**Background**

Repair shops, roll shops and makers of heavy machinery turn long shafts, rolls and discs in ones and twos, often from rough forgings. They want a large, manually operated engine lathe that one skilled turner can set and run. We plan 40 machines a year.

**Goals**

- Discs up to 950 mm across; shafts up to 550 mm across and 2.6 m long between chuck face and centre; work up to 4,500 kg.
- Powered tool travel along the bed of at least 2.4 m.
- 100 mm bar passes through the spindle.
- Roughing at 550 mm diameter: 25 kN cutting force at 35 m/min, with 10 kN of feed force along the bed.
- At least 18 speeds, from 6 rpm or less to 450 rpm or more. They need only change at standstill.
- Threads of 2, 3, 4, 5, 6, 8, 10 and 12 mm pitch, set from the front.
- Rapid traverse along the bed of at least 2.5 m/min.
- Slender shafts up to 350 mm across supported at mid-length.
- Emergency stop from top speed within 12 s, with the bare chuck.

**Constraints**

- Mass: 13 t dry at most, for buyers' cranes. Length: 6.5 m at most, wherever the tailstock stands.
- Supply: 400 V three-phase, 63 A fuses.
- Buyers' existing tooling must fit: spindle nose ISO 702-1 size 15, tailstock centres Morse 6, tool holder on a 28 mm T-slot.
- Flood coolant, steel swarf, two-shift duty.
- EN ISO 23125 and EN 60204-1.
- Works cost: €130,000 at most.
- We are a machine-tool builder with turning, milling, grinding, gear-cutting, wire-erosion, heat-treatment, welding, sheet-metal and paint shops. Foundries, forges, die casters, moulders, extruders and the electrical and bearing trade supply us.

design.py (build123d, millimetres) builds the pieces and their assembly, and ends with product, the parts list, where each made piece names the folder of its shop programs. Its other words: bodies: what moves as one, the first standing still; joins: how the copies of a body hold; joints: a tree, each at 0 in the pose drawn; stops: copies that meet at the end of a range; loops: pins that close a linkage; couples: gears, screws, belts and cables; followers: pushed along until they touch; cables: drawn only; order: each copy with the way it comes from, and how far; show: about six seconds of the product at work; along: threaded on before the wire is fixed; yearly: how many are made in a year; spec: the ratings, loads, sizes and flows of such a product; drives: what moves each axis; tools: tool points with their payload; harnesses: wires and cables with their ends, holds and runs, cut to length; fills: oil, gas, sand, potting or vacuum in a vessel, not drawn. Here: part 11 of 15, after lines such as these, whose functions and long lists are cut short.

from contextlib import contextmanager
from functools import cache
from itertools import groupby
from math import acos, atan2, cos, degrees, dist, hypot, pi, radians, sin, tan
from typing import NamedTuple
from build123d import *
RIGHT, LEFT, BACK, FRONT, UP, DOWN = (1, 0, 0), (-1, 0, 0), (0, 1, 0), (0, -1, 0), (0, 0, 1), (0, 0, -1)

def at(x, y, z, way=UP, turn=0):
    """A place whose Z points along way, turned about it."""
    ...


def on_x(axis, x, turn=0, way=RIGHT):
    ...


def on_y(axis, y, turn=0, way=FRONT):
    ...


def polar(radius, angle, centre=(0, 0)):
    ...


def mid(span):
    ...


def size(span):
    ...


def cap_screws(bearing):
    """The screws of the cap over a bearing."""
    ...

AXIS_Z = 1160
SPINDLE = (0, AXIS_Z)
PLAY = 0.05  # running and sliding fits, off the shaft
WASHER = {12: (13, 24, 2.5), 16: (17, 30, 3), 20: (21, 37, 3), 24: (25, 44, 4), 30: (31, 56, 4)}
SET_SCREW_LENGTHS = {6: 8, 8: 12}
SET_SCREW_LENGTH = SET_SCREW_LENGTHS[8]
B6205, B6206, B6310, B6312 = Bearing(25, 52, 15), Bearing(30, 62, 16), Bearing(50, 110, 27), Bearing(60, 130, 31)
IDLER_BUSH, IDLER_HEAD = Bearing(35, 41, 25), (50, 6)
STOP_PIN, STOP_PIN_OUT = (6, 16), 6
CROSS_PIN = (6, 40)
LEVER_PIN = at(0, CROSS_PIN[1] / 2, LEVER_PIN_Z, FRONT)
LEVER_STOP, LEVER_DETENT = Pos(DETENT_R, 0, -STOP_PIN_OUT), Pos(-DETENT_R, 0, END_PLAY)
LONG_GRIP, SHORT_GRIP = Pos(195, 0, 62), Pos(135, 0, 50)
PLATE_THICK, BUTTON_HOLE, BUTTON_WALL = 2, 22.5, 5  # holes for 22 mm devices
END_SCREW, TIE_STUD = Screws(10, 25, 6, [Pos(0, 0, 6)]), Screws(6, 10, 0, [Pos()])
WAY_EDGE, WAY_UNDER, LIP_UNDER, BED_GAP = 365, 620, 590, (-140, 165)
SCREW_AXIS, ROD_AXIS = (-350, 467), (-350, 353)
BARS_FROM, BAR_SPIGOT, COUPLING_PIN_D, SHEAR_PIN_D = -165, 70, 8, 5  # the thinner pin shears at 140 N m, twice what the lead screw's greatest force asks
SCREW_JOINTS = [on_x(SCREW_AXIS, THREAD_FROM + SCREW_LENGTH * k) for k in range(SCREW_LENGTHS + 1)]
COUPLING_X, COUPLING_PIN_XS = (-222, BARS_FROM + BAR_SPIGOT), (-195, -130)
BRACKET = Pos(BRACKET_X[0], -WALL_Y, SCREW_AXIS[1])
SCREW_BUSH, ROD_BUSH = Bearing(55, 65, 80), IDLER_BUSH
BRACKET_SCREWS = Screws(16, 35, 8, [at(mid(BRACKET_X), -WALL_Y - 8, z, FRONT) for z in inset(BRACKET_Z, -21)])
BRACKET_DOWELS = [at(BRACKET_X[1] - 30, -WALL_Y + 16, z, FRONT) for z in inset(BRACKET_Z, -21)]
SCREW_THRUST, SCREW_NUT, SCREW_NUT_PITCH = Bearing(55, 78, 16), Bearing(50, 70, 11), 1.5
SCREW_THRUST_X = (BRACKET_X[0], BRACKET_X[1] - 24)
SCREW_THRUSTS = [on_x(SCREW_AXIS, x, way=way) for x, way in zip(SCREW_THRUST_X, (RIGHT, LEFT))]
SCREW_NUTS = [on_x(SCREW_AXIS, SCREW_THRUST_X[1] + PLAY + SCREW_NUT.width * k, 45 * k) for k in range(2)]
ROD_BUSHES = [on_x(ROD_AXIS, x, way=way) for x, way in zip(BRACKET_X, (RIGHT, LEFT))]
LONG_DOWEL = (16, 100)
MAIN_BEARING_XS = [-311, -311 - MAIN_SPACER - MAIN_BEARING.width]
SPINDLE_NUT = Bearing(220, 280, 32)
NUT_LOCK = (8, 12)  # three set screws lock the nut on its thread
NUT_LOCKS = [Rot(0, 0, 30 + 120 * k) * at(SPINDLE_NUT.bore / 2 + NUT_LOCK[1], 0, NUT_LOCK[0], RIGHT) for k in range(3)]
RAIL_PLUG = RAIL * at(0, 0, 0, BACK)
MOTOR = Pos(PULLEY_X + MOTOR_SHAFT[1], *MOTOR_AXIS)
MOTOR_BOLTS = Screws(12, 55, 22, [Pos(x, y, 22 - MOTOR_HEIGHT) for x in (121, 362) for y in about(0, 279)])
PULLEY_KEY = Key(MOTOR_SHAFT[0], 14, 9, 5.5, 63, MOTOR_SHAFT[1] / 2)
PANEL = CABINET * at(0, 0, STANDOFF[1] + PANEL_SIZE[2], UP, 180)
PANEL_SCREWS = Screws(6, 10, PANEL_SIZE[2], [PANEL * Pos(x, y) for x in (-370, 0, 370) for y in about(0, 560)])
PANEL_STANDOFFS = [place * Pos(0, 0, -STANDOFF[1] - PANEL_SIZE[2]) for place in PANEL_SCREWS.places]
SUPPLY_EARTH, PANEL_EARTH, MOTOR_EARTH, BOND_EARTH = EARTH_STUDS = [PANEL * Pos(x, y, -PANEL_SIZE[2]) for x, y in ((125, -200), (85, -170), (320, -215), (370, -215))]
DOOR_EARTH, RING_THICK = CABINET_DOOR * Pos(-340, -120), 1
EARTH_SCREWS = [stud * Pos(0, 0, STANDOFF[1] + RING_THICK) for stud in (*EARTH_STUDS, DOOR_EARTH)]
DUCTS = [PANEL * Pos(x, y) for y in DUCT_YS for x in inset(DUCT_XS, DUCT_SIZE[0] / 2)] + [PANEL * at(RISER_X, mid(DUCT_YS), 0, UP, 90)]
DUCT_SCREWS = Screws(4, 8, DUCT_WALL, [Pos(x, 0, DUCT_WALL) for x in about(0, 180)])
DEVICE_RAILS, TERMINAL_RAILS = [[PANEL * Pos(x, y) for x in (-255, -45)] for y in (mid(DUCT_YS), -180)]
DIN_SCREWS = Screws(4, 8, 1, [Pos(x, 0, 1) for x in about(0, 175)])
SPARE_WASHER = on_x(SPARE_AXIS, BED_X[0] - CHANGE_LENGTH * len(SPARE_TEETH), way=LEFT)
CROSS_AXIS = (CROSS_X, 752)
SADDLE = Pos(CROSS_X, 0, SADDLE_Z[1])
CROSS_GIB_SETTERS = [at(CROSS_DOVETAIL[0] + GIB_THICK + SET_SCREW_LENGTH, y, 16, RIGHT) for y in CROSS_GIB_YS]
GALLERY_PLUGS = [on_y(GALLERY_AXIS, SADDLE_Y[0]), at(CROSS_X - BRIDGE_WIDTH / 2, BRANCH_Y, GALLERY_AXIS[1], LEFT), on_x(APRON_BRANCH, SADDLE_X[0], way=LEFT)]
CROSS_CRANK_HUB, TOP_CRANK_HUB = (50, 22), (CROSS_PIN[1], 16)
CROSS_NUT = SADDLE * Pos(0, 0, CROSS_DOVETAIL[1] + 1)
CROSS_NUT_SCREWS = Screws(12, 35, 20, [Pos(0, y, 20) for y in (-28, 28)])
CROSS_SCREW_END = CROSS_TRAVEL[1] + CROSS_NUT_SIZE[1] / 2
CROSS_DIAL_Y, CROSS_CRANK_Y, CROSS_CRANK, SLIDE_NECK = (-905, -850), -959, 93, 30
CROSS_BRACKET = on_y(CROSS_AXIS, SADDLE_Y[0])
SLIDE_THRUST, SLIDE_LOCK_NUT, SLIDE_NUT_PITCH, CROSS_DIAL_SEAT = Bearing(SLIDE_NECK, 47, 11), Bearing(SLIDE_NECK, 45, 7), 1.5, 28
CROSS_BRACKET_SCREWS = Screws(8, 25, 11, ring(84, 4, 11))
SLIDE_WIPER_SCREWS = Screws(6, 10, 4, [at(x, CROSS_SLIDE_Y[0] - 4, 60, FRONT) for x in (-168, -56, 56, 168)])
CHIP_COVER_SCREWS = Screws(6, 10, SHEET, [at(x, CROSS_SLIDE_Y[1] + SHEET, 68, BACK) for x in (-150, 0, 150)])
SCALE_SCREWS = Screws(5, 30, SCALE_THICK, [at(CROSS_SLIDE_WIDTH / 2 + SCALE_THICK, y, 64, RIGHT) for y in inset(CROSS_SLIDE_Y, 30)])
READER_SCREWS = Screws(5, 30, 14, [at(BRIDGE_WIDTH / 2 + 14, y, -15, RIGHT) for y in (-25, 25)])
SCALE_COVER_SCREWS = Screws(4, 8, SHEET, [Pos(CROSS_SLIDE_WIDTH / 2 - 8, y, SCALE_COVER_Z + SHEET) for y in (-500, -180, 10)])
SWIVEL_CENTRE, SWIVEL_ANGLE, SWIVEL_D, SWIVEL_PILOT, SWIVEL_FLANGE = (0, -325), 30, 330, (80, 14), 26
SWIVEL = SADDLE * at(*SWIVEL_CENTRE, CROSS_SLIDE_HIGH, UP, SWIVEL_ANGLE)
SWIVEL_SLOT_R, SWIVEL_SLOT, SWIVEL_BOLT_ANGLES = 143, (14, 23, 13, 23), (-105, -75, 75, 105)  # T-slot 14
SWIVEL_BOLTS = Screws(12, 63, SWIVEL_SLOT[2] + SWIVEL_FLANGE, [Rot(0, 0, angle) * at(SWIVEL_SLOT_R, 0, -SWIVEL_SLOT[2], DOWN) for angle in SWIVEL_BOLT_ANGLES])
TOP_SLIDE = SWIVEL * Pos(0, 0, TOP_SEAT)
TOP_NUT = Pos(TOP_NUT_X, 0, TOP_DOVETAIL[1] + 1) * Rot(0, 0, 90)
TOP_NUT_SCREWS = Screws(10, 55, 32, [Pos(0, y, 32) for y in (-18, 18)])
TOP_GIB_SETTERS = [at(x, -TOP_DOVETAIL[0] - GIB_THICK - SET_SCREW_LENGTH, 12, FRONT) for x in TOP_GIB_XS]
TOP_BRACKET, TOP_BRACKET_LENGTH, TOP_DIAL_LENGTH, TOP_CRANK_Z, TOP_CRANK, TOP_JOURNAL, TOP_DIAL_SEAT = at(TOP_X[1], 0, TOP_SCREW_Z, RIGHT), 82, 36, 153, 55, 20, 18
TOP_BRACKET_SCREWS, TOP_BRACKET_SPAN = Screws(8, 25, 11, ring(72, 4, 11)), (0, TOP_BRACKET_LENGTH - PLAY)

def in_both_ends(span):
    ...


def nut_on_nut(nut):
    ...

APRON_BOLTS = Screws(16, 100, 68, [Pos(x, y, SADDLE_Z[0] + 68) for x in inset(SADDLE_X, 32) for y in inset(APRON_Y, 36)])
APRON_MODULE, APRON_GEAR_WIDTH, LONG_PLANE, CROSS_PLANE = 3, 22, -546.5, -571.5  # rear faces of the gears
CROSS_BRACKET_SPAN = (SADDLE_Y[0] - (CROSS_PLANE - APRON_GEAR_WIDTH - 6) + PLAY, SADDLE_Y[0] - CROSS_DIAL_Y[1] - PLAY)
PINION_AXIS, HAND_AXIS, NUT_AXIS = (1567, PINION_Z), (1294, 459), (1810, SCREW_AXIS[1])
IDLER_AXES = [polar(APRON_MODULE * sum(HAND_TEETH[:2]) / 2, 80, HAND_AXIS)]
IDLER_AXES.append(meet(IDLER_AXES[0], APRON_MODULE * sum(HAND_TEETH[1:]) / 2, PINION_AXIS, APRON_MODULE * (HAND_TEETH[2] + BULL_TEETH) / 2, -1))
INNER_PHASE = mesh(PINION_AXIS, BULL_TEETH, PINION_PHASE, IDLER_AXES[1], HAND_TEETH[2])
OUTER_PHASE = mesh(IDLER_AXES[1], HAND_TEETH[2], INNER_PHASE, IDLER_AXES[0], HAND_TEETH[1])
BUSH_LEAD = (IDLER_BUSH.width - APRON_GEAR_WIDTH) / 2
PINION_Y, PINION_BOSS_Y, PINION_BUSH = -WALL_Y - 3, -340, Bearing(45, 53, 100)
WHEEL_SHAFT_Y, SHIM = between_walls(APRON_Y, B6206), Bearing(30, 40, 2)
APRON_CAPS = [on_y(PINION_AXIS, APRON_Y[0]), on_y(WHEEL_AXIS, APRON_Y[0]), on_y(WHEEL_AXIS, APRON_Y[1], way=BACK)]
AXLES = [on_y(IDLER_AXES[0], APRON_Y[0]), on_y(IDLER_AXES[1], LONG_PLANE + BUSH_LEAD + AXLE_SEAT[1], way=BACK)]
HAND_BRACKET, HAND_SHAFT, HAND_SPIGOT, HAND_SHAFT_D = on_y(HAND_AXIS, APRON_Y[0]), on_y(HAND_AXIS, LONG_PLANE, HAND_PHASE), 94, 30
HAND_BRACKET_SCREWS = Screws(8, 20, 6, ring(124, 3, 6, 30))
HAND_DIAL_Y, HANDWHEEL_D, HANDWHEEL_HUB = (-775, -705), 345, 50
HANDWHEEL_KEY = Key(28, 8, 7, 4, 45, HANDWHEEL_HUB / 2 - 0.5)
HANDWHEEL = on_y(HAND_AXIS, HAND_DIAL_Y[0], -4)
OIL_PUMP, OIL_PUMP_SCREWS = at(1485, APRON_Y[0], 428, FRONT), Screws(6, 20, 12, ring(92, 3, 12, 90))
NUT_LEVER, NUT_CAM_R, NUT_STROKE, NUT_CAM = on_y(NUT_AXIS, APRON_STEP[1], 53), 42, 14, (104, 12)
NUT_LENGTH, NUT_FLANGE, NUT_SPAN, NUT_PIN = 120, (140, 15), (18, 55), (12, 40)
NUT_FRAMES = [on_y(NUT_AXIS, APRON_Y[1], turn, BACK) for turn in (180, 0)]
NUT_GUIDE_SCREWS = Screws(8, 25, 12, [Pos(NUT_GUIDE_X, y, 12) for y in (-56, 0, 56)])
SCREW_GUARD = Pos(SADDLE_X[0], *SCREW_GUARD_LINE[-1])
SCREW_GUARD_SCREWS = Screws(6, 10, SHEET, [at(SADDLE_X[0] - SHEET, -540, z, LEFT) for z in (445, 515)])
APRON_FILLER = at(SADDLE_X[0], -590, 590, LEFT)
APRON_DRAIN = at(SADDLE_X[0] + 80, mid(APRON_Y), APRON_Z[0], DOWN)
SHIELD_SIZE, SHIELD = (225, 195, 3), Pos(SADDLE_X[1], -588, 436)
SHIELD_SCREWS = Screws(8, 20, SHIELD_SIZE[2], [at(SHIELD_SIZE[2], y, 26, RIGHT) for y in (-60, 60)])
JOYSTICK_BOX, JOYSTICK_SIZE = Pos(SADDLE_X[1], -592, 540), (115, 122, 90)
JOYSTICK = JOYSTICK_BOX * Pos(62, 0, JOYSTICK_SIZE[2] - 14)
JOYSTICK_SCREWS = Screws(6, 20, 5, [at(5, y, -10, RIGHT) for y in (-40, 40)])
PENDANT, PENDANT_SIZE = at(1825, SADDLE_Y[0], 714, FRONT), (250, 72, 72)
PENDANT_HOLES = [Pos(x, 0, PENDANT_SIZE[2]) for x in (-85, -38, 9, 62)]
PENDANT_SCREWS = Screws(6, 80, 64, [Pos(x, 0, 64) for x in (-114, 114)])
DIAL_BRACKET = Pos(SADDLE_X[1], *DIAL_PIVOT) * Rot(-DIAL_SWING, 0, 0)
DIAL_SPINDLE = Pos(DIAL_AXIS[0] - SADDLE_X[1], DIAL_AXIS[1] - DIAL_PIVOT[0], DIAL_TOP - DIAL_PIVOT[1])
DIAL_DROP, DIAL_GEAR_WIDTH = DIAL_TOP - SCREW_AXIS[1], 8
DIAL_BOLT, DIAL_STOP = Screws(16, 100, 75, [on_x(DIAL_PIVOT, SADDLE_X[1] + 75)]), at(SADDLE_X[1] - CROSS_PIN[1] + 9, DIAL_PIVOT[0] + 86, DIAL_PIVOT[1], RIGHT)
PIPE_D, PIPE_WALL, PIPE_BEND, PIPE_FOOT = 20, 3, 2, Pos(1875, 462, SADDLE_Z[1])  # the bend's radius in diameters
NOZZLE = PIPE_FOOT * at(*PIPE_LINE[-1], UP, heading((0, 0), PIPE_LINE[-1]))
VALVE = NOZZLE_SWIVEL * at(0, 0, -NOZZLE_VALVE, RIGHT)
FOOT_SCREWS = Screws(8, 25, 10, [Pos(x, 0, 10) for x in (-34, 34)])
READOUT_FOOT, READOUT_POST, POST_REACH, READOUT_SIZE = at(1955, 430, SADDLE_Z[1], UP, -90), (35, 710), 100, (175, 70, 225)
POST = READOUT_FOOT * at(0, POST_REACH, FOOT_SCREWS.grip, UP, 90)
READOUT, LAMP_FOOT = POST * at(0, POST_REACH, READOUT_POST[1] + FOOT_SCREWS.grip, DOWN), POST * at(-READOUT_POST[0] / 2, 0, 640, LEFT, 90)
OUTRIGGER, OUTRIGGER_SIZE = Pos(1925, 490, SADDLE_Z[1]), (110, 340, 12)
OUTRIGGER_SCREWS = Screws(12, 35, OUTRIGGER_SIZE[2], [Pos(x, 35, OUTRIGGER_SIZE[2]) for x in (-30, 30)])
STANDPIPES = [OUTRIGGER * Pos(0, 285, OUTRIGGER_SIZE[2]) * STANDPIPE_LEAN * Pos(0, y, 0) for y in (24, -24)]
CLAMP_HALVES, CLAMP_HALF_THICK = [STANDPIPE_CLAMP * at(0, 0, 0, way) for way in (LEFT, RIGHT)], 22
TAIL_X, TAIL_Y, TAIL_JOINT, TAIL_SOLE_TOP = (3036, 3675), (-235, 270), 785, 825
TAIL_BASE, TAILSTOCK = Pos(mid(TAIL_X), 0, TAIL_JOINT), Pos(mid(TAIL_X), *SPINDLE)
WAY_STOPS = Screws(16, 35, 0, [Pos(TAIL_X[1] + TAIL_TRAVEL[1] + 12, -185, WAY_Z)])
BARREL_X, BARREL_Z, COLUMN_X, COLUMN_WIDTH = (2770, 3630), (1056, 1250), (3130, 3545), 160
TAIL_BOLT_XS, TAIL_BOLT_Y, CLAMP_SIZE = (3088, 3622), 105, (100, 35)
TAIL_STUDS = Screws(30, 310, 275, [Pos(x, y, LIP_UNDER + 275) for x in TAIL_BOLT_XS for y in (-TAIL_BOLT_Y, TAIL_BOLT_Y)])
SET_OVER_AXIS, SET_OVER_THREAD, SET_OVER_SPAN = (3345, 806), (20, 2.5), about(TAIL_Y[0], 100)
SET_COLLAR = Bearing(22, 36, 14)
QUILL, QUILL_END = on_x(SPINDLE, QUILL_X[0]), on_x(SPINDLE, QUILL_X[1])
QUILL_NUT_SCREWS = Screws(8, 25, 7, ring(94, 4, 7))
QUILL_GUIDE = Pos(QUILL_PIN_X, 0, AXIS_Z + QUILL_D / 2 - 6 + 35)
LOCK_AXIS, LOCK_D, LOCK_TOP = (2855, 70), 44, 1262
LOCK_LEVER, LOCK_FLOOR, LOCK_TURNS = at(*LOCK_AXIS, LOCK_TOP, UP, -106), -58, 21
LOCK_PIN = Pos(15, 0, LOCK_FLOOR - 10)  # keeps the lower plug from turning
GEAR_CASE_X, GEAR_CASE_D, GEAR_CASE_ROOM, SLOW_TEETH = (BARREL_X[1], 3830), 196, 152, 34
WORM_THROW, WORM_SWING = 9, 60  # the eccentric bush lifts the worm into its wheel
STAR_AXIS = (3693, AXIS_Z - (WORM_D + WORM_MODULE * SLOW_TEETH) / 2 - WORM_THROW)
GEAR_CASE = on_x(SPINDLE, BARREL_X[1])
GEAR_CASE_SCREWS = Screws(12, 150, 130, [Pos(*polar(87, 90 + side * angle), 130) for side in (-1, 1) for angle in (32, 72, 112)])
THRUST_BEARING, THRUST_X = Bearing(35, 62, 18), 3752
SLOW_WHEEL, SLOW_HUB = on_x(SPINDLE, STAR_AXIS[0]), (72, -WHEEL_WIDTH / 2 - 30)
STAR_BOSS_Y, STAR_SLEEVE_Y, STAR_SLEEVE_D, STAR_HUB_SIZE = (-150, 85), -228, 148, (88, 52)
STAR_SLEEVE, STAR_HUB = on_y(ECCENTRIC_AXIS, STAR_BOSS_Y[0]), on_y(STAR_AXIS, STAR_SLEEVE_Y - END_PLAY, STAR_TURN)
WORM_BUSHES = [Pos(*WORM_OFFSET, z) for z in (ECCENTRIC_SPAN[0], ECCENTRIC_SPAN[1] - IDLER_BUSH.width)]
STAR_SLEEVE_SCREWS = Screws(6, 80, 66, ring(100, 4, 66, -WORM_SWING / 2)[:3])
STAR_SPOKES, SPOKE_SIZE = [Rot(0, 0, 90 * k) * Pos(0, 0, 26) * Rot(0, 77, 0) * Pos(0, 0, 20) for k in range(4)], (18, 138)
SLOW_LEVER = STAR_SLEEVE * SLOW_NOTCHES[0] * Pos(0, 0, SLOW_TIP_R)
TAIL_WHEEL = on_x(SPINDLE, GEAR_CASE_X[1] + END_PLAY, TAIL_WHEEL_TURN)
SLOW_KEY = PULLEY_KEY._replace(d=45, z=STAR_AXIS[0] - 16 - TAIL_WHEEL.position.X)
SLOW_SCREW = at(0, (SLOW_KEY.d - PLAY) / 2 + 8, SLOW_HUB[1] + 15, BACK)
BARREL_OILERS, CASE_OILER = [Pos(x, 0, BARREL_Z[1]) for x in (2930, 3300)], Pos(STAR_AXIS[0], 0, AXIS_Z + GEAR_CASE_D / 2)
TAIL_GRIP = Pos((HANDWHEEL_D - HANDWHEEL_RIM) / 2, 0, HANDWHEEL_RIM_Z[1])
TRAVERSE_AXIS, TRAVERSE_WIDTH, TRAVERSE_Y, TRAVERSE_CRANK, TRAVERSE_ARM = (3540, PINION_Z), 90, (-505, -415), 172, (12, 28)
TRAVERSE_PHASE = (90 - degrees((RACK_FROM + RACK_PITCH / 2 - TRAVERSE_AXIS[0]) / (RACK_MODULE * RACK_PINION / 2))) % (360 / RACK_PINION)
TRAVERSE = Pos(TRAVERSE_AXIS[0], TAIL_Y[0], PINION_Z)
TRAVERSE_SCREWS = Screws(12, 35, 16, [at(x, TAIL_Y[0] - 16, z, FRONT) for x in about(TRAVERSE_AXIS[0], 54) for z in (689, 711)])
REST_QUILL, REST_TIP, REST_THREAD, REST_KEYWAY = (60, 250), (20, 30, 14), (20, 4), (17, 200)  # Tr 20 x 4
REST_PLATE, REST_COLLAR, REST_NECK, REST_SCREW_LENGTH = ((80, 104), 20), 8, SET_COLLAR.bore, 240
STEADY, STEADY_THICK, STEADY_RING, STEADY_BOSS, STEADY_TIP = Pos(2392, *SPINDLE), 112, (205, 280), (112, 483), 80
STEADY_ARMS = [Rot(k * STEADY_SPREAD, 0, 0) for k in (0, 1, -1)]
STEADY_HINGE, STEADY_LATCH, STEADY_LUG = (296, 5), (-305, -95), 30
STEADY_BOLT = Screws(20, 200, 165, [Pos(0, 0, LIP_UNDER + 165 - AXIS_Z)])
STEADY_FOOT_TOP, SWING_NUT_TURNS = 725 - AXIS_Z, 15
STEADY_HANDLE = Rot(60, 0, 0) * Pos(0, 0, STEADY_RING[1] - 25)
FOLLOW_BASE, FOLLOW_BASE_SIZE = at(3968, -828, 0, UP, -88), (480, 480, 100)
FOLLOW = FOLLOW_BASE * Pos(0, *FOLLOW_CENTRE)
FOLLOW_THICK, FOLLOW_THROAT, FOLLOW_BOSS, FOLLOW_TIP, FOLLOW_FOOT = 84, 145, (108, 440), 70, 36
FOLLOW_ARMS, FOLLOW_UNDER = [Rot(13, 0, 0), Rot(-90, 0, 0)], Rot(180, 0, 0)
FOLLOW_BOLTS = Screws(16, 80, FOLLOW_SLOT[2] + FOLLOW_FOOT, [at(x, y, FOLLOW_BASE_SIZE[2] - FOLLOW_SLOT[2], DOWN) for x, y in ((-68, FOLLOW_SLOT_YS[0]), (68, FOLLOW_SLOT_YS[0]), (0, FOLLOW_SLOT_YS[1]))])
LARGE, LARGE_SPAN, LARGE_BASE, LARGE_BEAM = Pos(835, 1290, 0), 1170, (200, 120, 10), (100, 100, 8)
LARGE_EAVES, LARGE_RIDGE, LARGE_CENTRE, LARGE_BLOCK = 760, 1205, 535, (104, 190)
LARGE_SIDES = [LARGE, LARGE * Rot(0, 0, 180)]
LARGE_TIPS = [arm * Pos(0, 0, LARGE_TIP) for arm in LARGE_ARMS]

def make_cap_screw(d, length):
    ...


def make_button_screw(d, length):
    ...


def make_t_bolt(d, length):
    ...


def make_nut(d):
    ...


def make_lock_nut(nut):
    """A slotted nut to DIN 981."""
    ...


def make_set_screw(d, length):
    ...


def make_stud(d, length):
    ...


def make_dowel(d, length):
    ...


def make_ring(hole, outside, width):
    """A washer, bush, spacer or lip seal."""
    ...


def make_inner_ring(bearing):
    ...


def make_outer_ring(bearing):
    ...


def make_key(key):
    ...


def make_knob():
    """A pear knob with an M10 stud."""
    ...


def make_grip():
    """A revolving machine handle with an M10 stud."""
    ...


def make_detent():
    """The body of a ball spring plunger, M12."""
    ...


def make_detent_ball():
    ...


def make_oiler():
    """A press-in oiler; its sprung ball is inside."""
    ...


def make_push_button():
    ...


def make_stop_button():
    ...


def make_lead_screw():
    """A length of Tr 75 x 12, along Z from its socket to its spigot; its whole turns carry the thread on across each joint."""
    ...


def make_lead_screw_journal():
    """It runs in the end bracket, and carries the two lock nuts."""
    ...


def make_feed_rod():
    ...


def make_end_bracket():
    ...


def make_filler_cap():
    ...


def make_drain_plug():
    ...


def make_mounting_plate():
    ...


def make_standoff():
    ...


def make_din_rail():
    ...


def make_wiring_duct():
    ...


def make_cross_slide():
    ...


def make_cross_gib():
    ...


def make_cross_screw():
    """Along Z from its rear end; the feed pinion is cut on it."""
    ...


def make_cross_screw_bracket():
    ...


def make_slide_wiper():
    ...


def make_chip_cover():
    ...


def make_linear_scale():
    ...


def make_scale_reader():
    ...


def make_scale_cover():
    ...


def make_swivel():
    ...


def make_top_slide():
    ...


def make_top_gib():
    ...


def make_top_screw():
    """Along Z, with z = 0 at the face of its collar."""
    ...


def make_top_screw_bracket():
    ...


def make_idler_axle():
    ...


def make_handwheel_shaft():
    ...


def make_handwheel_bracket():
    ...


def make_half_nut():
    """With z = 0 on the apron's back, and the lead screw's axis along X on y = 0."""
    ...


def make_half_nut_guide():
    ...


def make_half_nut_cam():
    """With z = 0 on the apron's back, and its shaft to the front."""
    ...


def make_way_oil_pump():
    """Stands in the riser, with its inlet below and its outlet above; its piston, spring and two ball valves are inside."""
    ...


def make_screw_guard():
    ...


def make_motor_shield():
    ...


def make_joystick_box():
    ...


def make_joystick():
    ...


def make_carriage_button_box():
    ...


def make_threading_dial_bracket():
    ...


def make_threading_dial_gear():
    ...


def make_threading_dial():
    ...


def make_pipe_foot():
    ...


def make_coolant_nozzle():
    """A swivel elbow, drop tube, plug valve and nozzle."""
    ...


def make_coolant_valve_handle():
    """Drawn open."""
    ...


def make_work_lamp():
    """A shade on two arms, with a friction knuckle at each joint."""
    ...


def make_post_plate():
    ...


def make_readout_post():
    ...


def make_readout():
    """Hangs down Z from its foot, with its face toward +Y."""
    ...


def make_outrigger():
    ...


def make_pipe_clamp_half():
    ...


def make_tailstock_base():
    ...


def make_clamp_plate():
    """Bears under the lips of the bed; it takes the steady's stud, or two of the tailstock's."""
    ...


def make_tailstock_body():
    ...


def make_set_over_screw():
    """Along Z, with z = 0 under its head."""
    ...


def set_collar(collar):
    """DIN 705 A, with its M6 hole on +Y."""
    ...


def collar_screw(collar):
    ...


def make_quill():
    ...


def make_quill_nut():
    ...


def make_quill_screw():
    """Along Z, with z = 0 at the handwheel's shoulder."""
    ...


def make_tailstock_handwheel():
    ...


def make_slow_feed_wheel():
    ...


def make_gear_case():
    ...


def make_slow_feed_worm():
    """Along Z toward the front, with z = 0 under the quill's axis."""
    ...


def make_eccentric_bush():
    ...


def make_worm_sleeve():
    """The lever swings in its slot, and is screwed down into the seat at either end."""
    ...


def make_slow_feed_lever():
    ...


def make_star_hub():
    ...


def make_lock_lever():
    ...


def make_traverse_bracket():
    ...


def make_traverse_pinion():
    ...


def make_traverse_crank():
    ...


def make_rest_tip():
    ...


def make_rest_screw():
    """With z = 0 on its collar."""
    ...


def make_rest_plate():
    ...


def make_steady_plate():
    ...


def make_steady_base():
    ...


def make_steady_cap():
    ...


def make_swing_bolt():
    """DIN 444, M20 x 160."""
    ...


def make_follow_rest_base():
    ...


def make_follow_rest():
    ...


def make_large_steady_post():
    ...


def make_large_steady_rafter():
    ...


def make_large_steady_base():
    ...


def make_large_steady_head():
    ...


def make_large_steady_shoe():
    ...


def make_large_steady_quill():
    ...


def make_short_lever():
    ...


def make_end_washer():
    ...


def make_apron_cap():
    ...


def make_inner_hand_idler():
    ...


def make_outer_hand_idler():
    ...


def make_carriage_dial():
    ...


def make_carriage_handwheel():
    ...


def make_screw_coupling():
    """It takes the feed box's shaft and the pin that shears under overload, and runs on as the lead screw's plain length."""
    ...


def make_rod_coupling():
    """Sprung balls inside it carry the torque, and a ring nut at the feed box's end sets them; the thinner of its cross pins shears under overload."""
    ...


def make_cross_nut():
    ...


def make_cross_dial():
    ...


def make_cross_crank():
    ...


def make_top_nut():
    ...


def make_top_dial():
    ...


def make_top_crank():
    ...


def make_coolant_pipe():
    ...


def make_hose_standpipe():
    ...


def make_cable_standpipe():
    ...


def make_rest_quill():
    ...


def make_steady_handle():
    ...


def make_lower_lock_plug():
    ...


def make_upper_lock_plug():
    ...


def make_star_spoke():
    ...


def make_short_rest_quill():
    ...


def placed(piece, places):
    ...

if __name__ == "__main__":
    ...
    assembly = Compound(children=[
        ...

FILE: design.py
        on_y(PINION_AXIS, WHEEL_SHAFT_Y[0]) * make_inner_ring(B6206),  # Bearing 6206 inner ring
        on_y(PINION_AXIS, WHEEL_SHAFT_Y[0]) * make_outer_ring(B6206),  # Bearing 6206 outer ring
        *placed(make_apron_cap(), APRON_CAPS),  # Apron cap
        *placed(make_cap_screw(*cap_screws(B6206)[:2]), cap_screws(B6206).on(*APRON_CAPS).places),  # Cap screw
        on_y(IDLER_AXES[1], LONG_PLANE, INNER_PHASE) * make_inner_hand_idler(),  # Inner hand idler
        on_y(IDLER_AXES[1], LONG_PLANE + BUSH_LEAD) * make_ring(*IDLER_BUSH),  # Idler bush
        on_y(IDLER_AXES[0], LONG_PLANE, OUTER_PHASE) * make_outer_hand_idler(),  # Outer hand idler
        on_y(IDLER_AXES[0], LONG_PLANE + BUSH_LEAD) * make_ring(*IDLER_BUSH),  # Idler bush
        *placed(make_idler_axle(), AXLES),  # Idler axle
        HAND_SHAFT * make_handwheel_shaft(),  # Handwheel shaft
        HAND_BRACKET * make_handwheel_bracket(),  # Handwheel bracket
        *placed(make_cap_screw(*HAND_BRACKET_SCREWS[:2]), HAND_BRACKET_SCREWS.on(HAND_BRACKET).places),  # Cap screw
        NUT_FRAMES[0] * make_half_nut_cam(),  # Half nut cam
        *placed(make_half_nut(), [frame * Pos(0, NUT_STROKE, 0) for frame in NUT_FRAMES]),  # Half nut
        *placed(make_half_nut_guide(), NUT_FRAMES),  # Half nut guide
        *placed(make_cap_screw(*NUT_GUIDE_SCREWS[:2]), NUT_GUIDE_SCREWS.on(*NUT_FRAMES).places),  # Screw M8x25
        *placed(make_cap_screw(*APRON_BOLTS[:2]), APRON_BOLTS.places),  # Screw M16x100
        NUT_LEVER * make_short_lever(),  # Short lever
        NUT_LEVER * LEVER_STOP * make_dowel(6, 16),  # Stop pin
        NUT_LEVER * LEVER_PIN * make_dowel(*CROSS_PIN),  # Lever pin
        NUT_LEVER * LEVER_DETENT * make_detent(),  # Detent
        NUT_LEVER * LEVER_DETENT * make_detent_ball(),  # Detent ball
        NUT_LEVER * SHORT_GRIP * make_knob(),  # Knob
        OIL_PUMP * make_way_oil_pump(),  # Way oil pump
        *placed(make_cap_screw(*OIL_PUMP_SCREWS[:2]), OIL_PUMP_SCREWS.on(OIL_PUMP).places),  # Screw M6x20
        APRON_FILLER * make_filler_cap(),  # Filler cap
        APRON_DRAIN * make_drain_plug(),  # Drain plug
        on_y(HAND_AXIS, HAND_DIAL_Y[1]) * make_carriage_dial(),  # Carriage dial
        on_y(HAND_AXIS, HAND_DIAL_Y[1]) * at(0, (HAND_SHAFT_D - PLAY) / 2 + SET_SCREW_LENGTH, size(HAND_DIAL_Y) - 9, BACK) * make_set_screw(8, SET_SCREW_LENGTH),  # Set screw M8
        HANDWHEEL * HANDWHEEL_KEY.place * make_key(HANDWHEEL_KEY),  # Key 8x45
        HANDWHEEL * make_carriage_handwheel(),  # Carriage handwheel
        HANDWHEEL * Pos(0, 0, HANDWHEEL_HUB) * make_end_washer(),  # End washer
        *placed(make_cap_screw(*END_SCREW[:2]), END_SCREW.on(HANDWHEEL * Pos(0, 0, HANDWHEEL_HUB)).places),  # Screw M10x25
        # Lead screw and feed rod
        on_x(SCREW_AXIS, COUPLING_X[0]) * make_screw_coupling(),  # Screw coupling
        *placed(make_lead_screw(), SCREW_JOINTS[:-1]),  # Lead screw
        SCREW_JOINTS[-1] * make_lead_screw_journal(),  # Lead screw journal
        on_x(SCREW_AXIS, COUPLING_PIN_XS[0]) * at(0, -25, 0, BACK) * make_dowel(SHEAR_PIN_D, 50),  # Shear pin
        on_x(ROD_AXIS, COUPLING_X[0]) * make_rod_coupling(),  # Rod coupling
        on_x(ROD_AXIS, BARS_FROM) * make_feed_rod(),  # Feed rod
        on_x(ROD_AXIS, COUPLING_PIN_XS[0]) * at(0, -25, 0, BACK) * make_dowel(SHEAR_PIN_D, 50),  # Shear pin
        on_x(ROD_AXIS, COUPLING_PIN_XS[1]) * at(0, -25, 0, BACK) * make_dowel(COUPLING_PIN_D, 50),  # Pin 8x50
        BRACKET * make_end_bracket(),  # End bracket
        on_x(SCREW_AXIS, mid(SCREW_THRUST_X) - SCREW_BUSH.width / 2) * make_ring(*SCREW_BUSH),  # Screw bush
        *placed(make_cap_screw(*BRACKET_SCREWS[:2]), BRACKET_SCREWS.places),  # Screw M16x35
        *placed(make_dowel(12, 40), BRACKET_DOWELS),  # Dowel 12x40
        *placed(make_dowel(*NUT_PIN), [frame * Pos(0, NUT_CAM_R, 1 - NUT_CAM[1]) for frame in NUT_FRAMES]),  # Dowel 12x40
        *placed(make_ring(*SCREW_THRUST), SCREW_THRUSTS),  # Lead screw thrust bearing
        *placed(make_lock_nut(SCREW_NUT), SCREW_NUTS),  # Lock nut KM10
        # Cross slide
        CROSS_NUT * make_cross_nut(),  # Cross nut
        on_y(CROSS_AXIS, CROSS_SCREW_END) * make_cross_screw(),  # Cross screw
        on_y(CROSS_AXIS, CROSS_SCREW_END, way=BACK) * make_end_washer(),  # End washer
        *placed(make_cap_screw(*END_SCREW[:2]), END_SCREW.on(on_y(CROSS_AXIS, CROSS_SCREW_END, way=BACK)).places),  # Screw M10x25
        CROSS_BRACKET * make_cross_screw_bracket(),  # Cross screw bracket
        *placed(make_cap_screw(*CROSS_BRACKET_SCREWS[:2]), CROSS_BRACKET_SCREWS.on(CROSS_BRACKET).places),  # Screw M8x25
        *placed(make_ring(*SLIDE_THRUST), [CROSS_BRACKET * place for place in in_both_ends(CROSS_BRACKET_SPAN)]),  # Slide screw bearing
        *placed(make_lock_nut(SLIDE_LOCK_NUT), [on_y(CROSS_AXIS, CROSS_DIAL_Y[1]) * place for place in nut_on_nut(SLIDE_LOCK_NUT)]),  # Lock nut KM6
        on_y(CROSS_AXIS, CROSS_DIAL_Y[1]) * make_cross_dial(),  # Cross dial
        on_y(CROSS_AXIS, CROSS_DIAL_Y[1]) * at(0, (CROSS_DIAL_SEAT - PLAY) / 2 + SET_SCREW_LENGTH, size(CROSS_DIAL_Y) - 9, BACK) * make_set_screw(8, SET_SCREW_LENGTH),  # Set screw M8
        on_y(CROSS_AXIS, CROSS_CRANK_Y) * make_cross_crank(),  # Cross crank
        on_y(CROSS_AXIS, CROSS_CRANK_Y) * at(-CROSS_PIN[1] / 2, 0, 0, RIGHT) * make_dowel(*CROSS_PIN),  # Lever pin
        on_y(CROSS_AXIS, CROSS_CRANK_Y) * Pos(0, -CROSS_CRANK, 0.28 * 50) * make_grip(),  # Handle
        SADDLE * make_cross_slide(),  # Cross slide
        SADDLE * make_cross_gib(),  # Cross gib
        *placed(make_cap_screw(*CROSS_NUT_SCREWS[:2]), CROSS_NUT_SCREWS.on(CROSS_NUT).places),  # Screw M12x35
        SADDLE * make_slide_wiper(),  # Slide wiper
        *placed(make_button_screw(*SLIDE_WIPER_SCREWS[:2]), SLIDE_WIPER_SCREWS.on(SADDLE).places),  # Cover screw
        SADDLE * make_chip_cover(),  # Chip cover
        *placed(make_button_screw(*CHIP_COVER_SCREWS[:2]), CHIP_COVER_SCREWS.on(SADDLE).places),  # Cover screw
        SADDLE * make_linear_scale(),  # Linear scale
        *placed(make_cap_screw(*SCALE_SCREWS[:2]), SCALE_SCREWS.on(SADDLE).places),  # Scale screw
        SADDLE * make_scale_reader(),  # Scale reader
        *placed(make_cap_screw(*READER_SCREWS[:2]), READER_SCREWS.on(SADDLE).places),  # Scale screw
        SADDLE * make_scale_cover(),  # Scale cover
        *placed(make_button_screw(*SCALE_COVER_SCREWS[:2]), SCALE_COVER_SCREWS.on(SADDLE).places),  # Plate screw
        # Swivel and top slide
        *placed(make_t_bolt(*SWIVEL_BOLTS[:2]), SWIVEL_BOLTS.on(SWIVEL).places),  # Swivel bolt
        SWIVEL * make_swivel(),  # Swivel
        *placed(make_nut(12), [SWIVEL * Pos(*polar(SWIVEL_SLOT_R, angle), SWIVEL_FLANGE) for angle in SWIVEL_BOLT_ANGLES]),  # Nut M12
        TOP_SLIDE * TOP_NUT * make_top_nut(),  # Top nut
        TOP_SLIDE * TOP_BRACKET * make_top_screw(),  # Top screw
        TOP_SLIDE * TOP_BRACKET * make_top_screw_bracket(),  # Top screw bracket
        *placed(make_cap_screw(*TOP_BRACKET_SCREWS[:2]), TOP_BRACKET_SCREWS.on(TOP_SLIDE * TOP_BRACKET).places),  # Screw M8x25
        *placed(make_ring(*SLIDE_THRUST), [TOP_SLIDE * TOP_BRACKET * place for place in in_both_ends(TOP_BRACKET_SPAN)]),  # Slide screw bearing
        *placed(make_lock_nut(SLIDE_LOCK_NUT), [TOP_SLIDE * TOP_BRACKET * Pos(0, 0, TOP_BRACKET_LENGTH) * place for place in nut_on_nut(SLIDE_LOCK_NUT)]),  # Lock nut KM6
        TOP_SLIDE * make_top_slide(),  # Top slide
        TOP_SLIDE * make_top_gib(),  # Top gib
        *placed(make_cap_screw(*TOP_NUT_SCREWS[:2]), TOP_NUT_SCREWS.on(TOP_SLIDE * TOP_NUT).places),  # Screw M10x55
        TOP_SLIDE * TOP_BRACKET * Pos(0, 0, TOP_BRACKET_LENGTH) * make_top_dial(),  # Top dial
        TOP_SLIDE * TOP_BRACKET * Pos(0, 0, TOP_BRACKET_LENGTH) * at(0, (TOP_DIAL_SEAT - PLAY) / 2 + SET_SCREW_LENGTH, TOP_DIAL_LENGTH - 9, BACK) * make_set_screw(8, SET_SCREW_LENGTH),  # Set screw M8
        *placed(make_set_screw(8, SET_SCREW_LENGTH), GALLERY_PLUGS),  # Set screw M8
        *placed(make_set_screw(8, SET_SCREW_LENGTH), [SADDLE * place for place in CROSS_GIB_SETTERS]),  # Set screw M8
        *placed(make_set_screw(8, SET_SCREW_LENGTH), [TOP_SLIDE * place for place in TOP_GIB_SETTERS]),  # Set screw M8
        *placed(make_set_screw(*NUT_LOCK), [on_x(SPINDLE, MAIN_BEARING_XS[1] - SPINDLE_NUT.width) * place for place in NUT_LOCKS]),  # Set screw M8
        RAIL_PLUG * make_set_screw(8, SET_SCREW_LENGTH),  # Set screw M8
        TOP_SLIDE * TOP_BRACKET * Pos(0, 0, TOP_CRANK_Z) * make_top_crank(),  # Top crank
        TOP_SLIDE * TOP_BRACKET * Pos(0, 0, TOP_CRANK_Z) * Pos(0, -TOP_CRANK, 0.28 * TOP_CRANK_HUB[0]) * make_grip(),  # Handle
        # Fittings on the carriage
        SCREW_GUARD * make_screw_guard(),  # Screw guard
        *placed(make_button_screw(*SCREW_GUARD_SCREWS[:2]), SCREW_GUARD_SCREWS.places),  # Cover screw
        SHIELD * make_motor_shield(),  # Motor shield
        *placed(make_cap_screw(*SHIELD_SCREWS[:2]), SHIELD_SCREWS.on(SHIELD).places),  # Cap screw
        JOYSTICK_BOX * make_joystick_box(),  # Joystick box
        JOYSTICK * make_joystick(),  # Joystick
        *placed(make_cap_screw(*JOYSTICK_SCREWS[:2]), JOYSTICK_SCREWS.on(JOYSTICK_BOX).places),  # Screw M6x20
        PENDANT * make_carriage_button_box(),  # Carriage button box
        *placed(make_push_button(), [PENDANT * hole for hole in PENDANT_HOLES[:-1]]),  # Push button
        *placed(make_ring(22, 30, 6), [place * Pos(0, 0, -BUTTON_WALL - 6) for place in [PENDANT * hole for hole in PENDANT_HOLES[:-1]]]),  # Button nut
        PENDANT * PENDANT_HOLES[-1] * make_stop_button(),  # Emergency stop button
        PENDANT * PENDANT_HOLES[-1] * Pos(0, 0, -BUTTON_WALL - 6) * make_ring(22, 30, 6),  # Button nut
        *placed(make_cap_screw(*PENDANT_SCREWS[:2]), PENDANT_SCREWS.on(PENDANT).places),  # Screw M6x80
        DIAL_BRACKET * make_threading_dial_bracket(),  # Threading dial bracket
        DIAL_BRACKET * DIAL_SPINDLE * make_threading_dial(),  # Threading dial
        DIAL_BRACKET * DIAL_SPINDLE * Pos(0, 0, -DIAL_DROP) * make_threading_dial_gear(),  # Threading dial gear
        *placed(make_cap_screw(*DIAL_BOLT[:2]), DIAL_BOLT.places),  # Screw M16x100
        PIPE_FOOT * make_pipe_foot(),  # Pipe foot
        *placed(make_cap_screw(*FOOT_SCREWS[:2]), FOOT_SCREWS.on(PIPE_FOOT).places),  # Screw M8x25
        PIPE_FOOT * make_coolant_pipe(),  # Coolant pipe
        NOZZLE * make_coolant_nozzle(),  # Coolant nozzle
        NOZZLE * VALVE * make_coolant_valve_handle(),  # Coolant valve handle
        READOUT_FOOT * make_post_plate(),  # Post plate
        POST * make_readout_post(),  # Readout post
        READOUT * make_post_plate(),  # Post plate
        READOUT * make_readout(),  # Readout
        *placed(make_cap_screw(*FOOT_SCREWS[:2]), FOOT_SCREWS.on(READOUT_FOOT, READOUT).places),  # Screw M8x25
        LAMP_FOOT * make_work_lamp(),  # Work lamp
        *placed(make_cap_screw(*FOOT_SCREWS[:2]), FOOT_SCREWS.on(LAMP_FOOT).places),  # Screw M8x25
        OUTRIGGER * make_outrigger(),  # Outrigger
        STANDPIPES[1] * make_hose_standpipe(),  # Hose standpipe
        STANDPIPES[0] * make_cable_standpipe(),  # Cable standpipe
        *placed(make_pipe_clamp_half(), CLAMP_HALVES),  # Pipe clamp half
        CLAMP_HALVES[0] * Pos(0, 0, CLAMP_HALF_THICK) * make_cap_screw(12, 55),  # Screw M12x55
        *placed(make_cap_screw(*MOTOR_BOLTS[:2]), MOTOR_BOLTS.on(MOTOR).places),  # Screw M12x55
        CLAMP_HALVES[1] * Pos(0, 0, CLAMP_HALF_THICK) * make_nut(12),  # Nut M12
        *placed(make_cap_screw(*OUTRIGGER_SCREWS[:2]), OUTRIGGER_SCREWS.on(OUTRIGGER).places),  # Screw M12x35
        # Steady rest
        Pos(STEADY.position.X, 0, LIP_UNDER) * make_clamp_plate(),  # Clamp plate
        STEADY * make_steady_base(),  # Steady base
        STEADY * STEADY_ARMS[1] * Pos(0, 0, STEADY_TIP + REST_TIP[0]) * make_rest_quill(),  # Rest quill
        STEADY * STEADY_ARMS[1] * Pos(0, 0, STEADY_TIP) * make_rest_tip(),  # Rest tip

        STEADY * STEADY_ARMS[1] * Pos(0, 0, STEADY_BOSS[1]) * make_rest_screw(),  # Rest screw
        STEADY * STEADY_ARMS[1] * Pos(0, 0, STEADY_BOSS[1]) * make_steady_plate(),  # Steady plate
        STEADY * STEADY_ARMS[1] * Pos(0, 0, STEADY_BOSS[1] + REST_PLATE[1] + PLAY) * set_collar(SET_COLLAR),  # Set collar
        STEADY * STEADY_ARMS[1] * Pos(0, 0, STEADY_BOSS[1] + REST_PLATE[1] + PLAY) * collar_screw(SET_COLLAR) * make_set_screw(6, SET_SCREW_LENGTHS[6]),  # Set screw M6
        STEADY * STEADY_ARMS[2] * Pos(0, 0, STEADY_TIP + REST_TIP[0]) * make_rest_quill(),  # Rest quill
        STEADY * STEADY_ARMS[2] * Pos(0, 0, STEADY_TIP) * make_rest_tip(),  # Rest tip
        STEADY * STEADY_ARMS[2] * Pos(0, 0, STEADY_BOSS[1]) * make_rest_screw(),  # Rest screw
        STEADY * STEADY_ARMS[2] * Pos(0, 0, STEADY_BOSS[1]) * make_steady_plate(),  # Steady plate
        STEADY * STEADY_ARMS[2] * Pos(0, 0, STEADY_BOSS[1] + REST_PLATE[1] + PLAY) * set_collar(SET_COLLAR),  # Set collar
        STEADY * STEADY_ARMS[2] * Pos(0, 0, STEADY_BOSS[1] + REST_PLATE[1] + PLAY) * collar_screw(SET_COLLAR) * make_set_screw(6, SET_SCREW_LENGTHS[6]),  # Set screw M6
        STEADY * Pos(0, *STEADY_LATCH) * make_swing_bolt(),  # Swing bolt
        STEADY * on_x(STEADY_LATCH, -50) * make_dowel(*LONG_DOWEL),  # Dowel 16x100
        STEADY * make_steady_cap(),  # Steady cap
        STEADY * on_x(STEADY_HINGE, -50) * make_dowel(*LONG_DOWEL),  # Dowel 16x100
        STEADY * Pos(0, 0, STEADY_TIP + REST_TIP[0]) * make_rest_quill(),  # Rest quill
        STEADY * Pos(0, 0, STEADY_TIP) * make_rest_tip(),  # Rest tip
        STEADY * Pos(0, 0, STEADY_BOSS[1]) * make_rest_screw(),  # Rest screw
        STEADY * Pos(0, 0, STEADY_BOSS[1]) * make_steady_plate(),  # Steady plate
        STEADY * Pos(0, 0, STEADY_BOSS[1] + REST_PLATE[1] + PLAY) * set_collar(SET_COLLAR),  # Set collar
        STEADY * Pos(0, 0, STEADY_BOSS[1] + REST_PLATE[1] + PLAY) * collar_screw(SET_COLLAR) * make_set_screw(6, SET_SCREW_LENGTHS[6]),  # Set screw M6
        STEADY * STEADY_HANDLE * make_steady_handle(),  # Steady handle
        STEADY * STEADY_HANDLE * Pos(0, 0, 75) * make_knob(),  # Knob
        STEADY * Pos(0, STEADY_LATCH[0], STEADY_LUG) * make_nut(20),  # Nut M20
        SPARE_WASHER * Pos(0, 0, WASHER[20][2]) * make_nut(20),  # Nut M20
        *placed(make_stud(*STEADY_BOLT[:2]), STEADY_BOLT.on(STEADY).places),  # Stud M20x200
        STEADY * Pos(0, 0, STEADY_FOOT_TOP) * make_ring(*WASHER[20]),  # Washer M20
        STEADY * Pos(0, 0, STEADY_FOOT_TOP + WASHER[20][2]) * make_nut(20),  # Nut M20
        # Tailstock
        *placed(make_clamp_plate(), [Pos(x, 0, LIP_UNDER) for x in TAIL_BOLT_XS]),  # Clamp plate
        TAIL_BASE * make_tailstock_base(),  # Tailstock base
        *placed(make_stud(*TAIL_STUDS[:2]), TAIL_STUDS.places),  # Tailstock stud
        TAILSTOCK * make_tailstock_body(),  # Tailstock body
        on_y(SET_OVER_AXIS, 25 - COLUMN_WIDTH / 2 + PLAY, way=BACK) * set_collar(SET_COLLAR),  # Set collar
        on_y(SET_OVER_AXIS, 25 - COLUMN_WIDTH / 2 + PLAY, way=BACK) * collar_screw(SET_COLLAR) * make_set_screw(6, SET_SCREW_LENGTHS[6]),  # Set screw M6
        *placed(make_ring(*WASHER[30]), [Pos(stud.position.X, stud.position.Y, TAIL_SOLE_TOP) for stud in TAIL_STUDS.places]),  # Tailstock washer
        *placed(make_nut(30), [Pos(stud.position.X, stud.position.Y, TAIL_SOLE_TOP + WASHER[30][2]) for stud in TAIL_STUDS.places]),  # Tailstock nut
        on_y(SET_OVER_AXIS, TAIL_Y[0]) * make_set_over_screw(),  # Set over screw
        *placed(make_cap_screw(*WAY_STOPS[:2]), WAY_STOPS.places),  # Screw M16x35
        TRAVERSE * make_traverse_bracket(),  # Traverse bracket
        *placed(make_cap_screw(*TRAVERSE_SCREWS[:2]), TRAVERSE_SCREWS.places),  # Screw M12x35
        on_y(TRAVERSE_AXIS, PINION_Y, TRAVERSE_PHASE) * make_traverse_pinion(),  # Traverse pinion
        on_y(TRAVERSE_AXIS, TRAVERSE_Y[0] - 2) * make_traverse_crank(),  # Traverse crank
        on_y(TRAVERSE_AXIS, TRAVERSE_Y[0] - 2) * at(-25, 0, 15, RIGHT) * make_dowel(8, 50),  # Pin 8x50
        on_y(TRAVERSE_AXIS, TRAVERSE_Y[0] - 2) * Pos(0, -TRAVERSE_CRANK, 28) * make_grip(),  # Handle
        Pos(*LOCK_AXIS, AXIS_Z) * LOCK_PIN * make_dowel(*STOP_PIN),  # Stop pin
        Pos(*LOCK_AXIS, AXIS_Z) * make_lower_lock_plug(),  # Lower lock plug
        QUILL * make_quill(),  # Quill
        QUILL_END * make_quill_nut(),  # Quill nut
        *placed(make_cap_screw(*QUILL_NUT_SCREWS[:2]), QUILL_NUT_SCREWS.on(QUILL_END).places),  # Screw M8x25
        QUILL_GUIDE * make_set_screw(16, 35),  # Quill key screw
        Pos(*LOCK_AXIS, AXIS_Z + LOCK_FLOOR + 201) * make_stud(16, 200),  # Lock stud
        Pos(*LOCK_AXIS, AXIS_Z) * make_upper_lock_plug(),  # Upper lock plug
        LOCK_LEVER * make_lock_lever(),  # Lock lever
        TAIL_WHEEL * make_quill_screw(),  # Quill screw
        TAIL_WHEEL * SLOW_KEY.place * make_key(PULLEY_KEY),  # Key 14x63
        SLOW_WHEEL * make_slow_feed_wheel(),  # Slow feed wheel
        SLOW_WHEEL * SLOW_SCREW * make_set_screw(6, SET_SCREW_LENGTHS[6]),  # Set screw M6
        on_x(SPINDLE, THRUST_X) * make_ring(*THRUST_BEARING),  # Thrust bearing
        Pos(GEAR_CASE_X[0], *SPINDLE) * make_gear_case(),  # Gear case
        *placed(make_cap_screw(*GEAR_CASE_SCREWS[:2]), GEAR_CASE_SCREWS.on(GEAR_CASE).places),  # Gear case screw
        *placed(make_oiler(), [*BARREL_OILERS, CASE_OILER]),  # Oiler
        STAR_SLEEVE * make_eccentric_bush(),  # Eccentric bush
        *placed(make_ring(*IDLER_BUSH), [STAR_SLEEVE * place for place in WORM_BUSHES]),  # Idler bush
        *placed(make_ring(*ROD_BUSH), ROD_BUSHES),  # Idler bush
        on_y(STAR_AXIS, 0, WORM_SWING) * make_slow_feed_worm(),  # Slow feed worm
        STAR_SLEEVE * make_worm_sleeve(),  # Worm sleeve
        *placed(make_cap_screw(*STAR_SLEEVE_SCREWS[:2]), STAR_SLEEVE_SCREWS.on(STAR_SLEEVE).places),  # Screw M6x80
        SLOW_LEVER * make_slow_feed_lever(),  # Slow feed lever
        STAR_HUB * make_star_hub(),  # Star hub
        STAR_HUB * Pos(0, 0, STAR_HUB_SIZE[1]) * make_end_washer(),  # End washer
        *placed(make_cap_screw(*END_SCREW[:2]), END_SCREW.on(STAR_HUB * Pos(0, 0, STAR_HUB_SIZE[1])).places),  # Screw M10x25
        *placed(make_star_spoke(), [STAR_HUB * place for place in STAR_SPOKES]),  # Star spoke
        *placed(make_knob(), [STAR_HUB * place * Pos(0, 0, SPOKE_SIZE[1]) for place in STAR_SPOKES]),  # Knob
        TAIL_WHEEL * HANDWHEEL_KEY.place * make_key(HANDWHEEL_KEY),  # Key 8x45
        TAIL_WHEEL * make_tailstock_handwheel(),  # Tailstock handwheel
        TAIL_WHEEL * Pos(0, 0, HANDWHEEL_HUB) * make_end_washer(),  # End washer
        *placed(make_cap_screw(*END_SCREW[:2]), END_SCREW.on(TAIL_WHEEL * Pos(0, 0, HANDWHEEL_HUB)).places),  # Screw M10x25
        TAIL_WHEEL * TAIL_GRIP * make_grip(),  # Handle
        # Follow rest, on the floor
        FOLLOW_BASE * make_follow_rest_base(),  # Follow rest base
        *placed(make_t_bolt(*FOLLOW_BOLTS[:2]), FOLLOW_BOLTS.on(FOLLOW_BASE).places),  # Follow rest bolt
        FOLLOW * make_follow_rest(),  # Follow rest
        *placed(make_nut(16), [FOLLOW_BASE * place * at(0, 0, -FOLLOW_BOLTS.grip, DOWN) for place in FOLLOW_BOLTS.places]),  # Follow rest nut
        FOLLOW * FOLLOW_ARMS[0] * Pos(0, 0, FOLLOW_TIP + REST_TIP[0]) * make_rest_quill(),  # Rest quill
        FOLLOW * FOLLOW_ARMS[0] * Pos(0, 0, FOLLOW_TIP) * make_rest_tip(),  # Rest tip
        FOLLOW * FOLLOW_ARMS[0] * Pos(0, 0, FOLLOW_BOSS[1]) * make_rest_screw(),  # Rest screw
        FOLLOW * FOLLOW_ARMS[0] * Pos(0, 0, FOLLOW_BOSS[1]) * make_rest_plate(),  # Rest plate
        FOLLOW * FOLLOW_ARMS[0] * Pos(0, 0, FOLLOW_BOSS[1] + REST_PLATE[1] + PLAY) * set_collar(SET_COLLAR),  # Set collar
        FOLLOW * FOLLOW_ARMS[0] * Pos(0, 0, FOLLOW_BOSS[1] + REST_PLATE[1] + PLAY) * collar_screw(SET_COLLAR) * make_set_screw(6, SET_SCREW_LENGTHS[6]),  # Set screw M6
        FOLLOW * FOLLOW_ARMS[1] * Pos(0, 0, FOLLOW_TIP + REST_TIP[0]) * make_rest_quill(),  # Rest quill
        FOLLOW * FOLLOW_ARMS[1] * Pos(0, 0, FOLLOW_TIP) * make_rest_tip(),  # Rest tip
        FOLLOW * FOLLOW_ARMS[1] * Pos(0, 0, FOLLOW_BOSS[1]) * make_rest_screw(),  # Rest screw
        FOLLOW * FOLLOW_ARMS[1] * Pos(0, 0, FOLLOW_BOSS[1]) * make_rest_plate(),  # Rest plate
        FOLLOW * FOLLOW_ARMS[1] * Pos(0, 0, FOLLOW_BOSS[1] + REST_PLATE[1] + PLAY) * set_collar(SET_COLLAR),  # Set collar
        FOLLOW * FOLLOW_ARMS[1] * Pos(0, 0, FOLLOW_BOSS[1] + REST_PLATE[1] + PLAY) * collar_screw(SET_COLLAR) * make_set_screw(6, SET_SCREW_LENGTHS[6]),  # Set screw M6
        FOLLOW * FOLLOW_UNDER * Pos(0, 0, FOLLOW_TIP + REST_TIP[0]) * make_short_rest_quill(),  # Short rest quill
        FOLLOW * FOLLOW_UNDER * Pos(0, 0, FOLLOW_TIP) * make_rest_tip(),  # Rest tip
        # Large steady, on the floor
        LARGE * make_large_steady_base(),  # Large steady base
        *placed(make_large_steady_post(), LARGE_SIDES),  # Large steady post
        *placed(make_large_steady_shoe(), LARGE_SIDES),  # Large steady shoe
        *placed(make_large_steady_rafter(), LARGE_SIDES),  # Large steady rafter
        LARGE * Pos(0, 0, LARGE_RIDGE) * make_large_steady_head(),  # Large steady head
        *placed(make_large_steady_quill(), [place * Pos(0, 0, REST_TIP[0]) for place in LARGE_TIPS]),  # Large steady quill
        *placed(make_rest_tip(), LARGE_TIPS),  # Rest tip
        # In the cabinet
        *placed(make_standoff(), [*PANEL_STANDOFFS, *EARTH_STUDS, DOOR_EARTH]),  # Standoff
        PANEL * make_mounting_plate(),  # Mounting plate
        *placed(make_button_screw(*PANEL_SCREWS[:2]), [*PANEL_SCREWS.places, *EARTH_SCREWS]),  # Cover screw
        *placed(make_wiring_duct(), DUCTS),  # Wiring duct
        *placed(make_din_rail(), [*DEVICE_RAILS, *TERMINAL_RAILS]),  # DIN rail
        *placed(make_button_screw(*DIN_SCREWS[:2]), DUCT_SCREWS.on(*DUCTS).places + DIN_SCREWS.on(*DEVICE_RAILS, *TERMINAL_RAILS).places),  # Plate screw
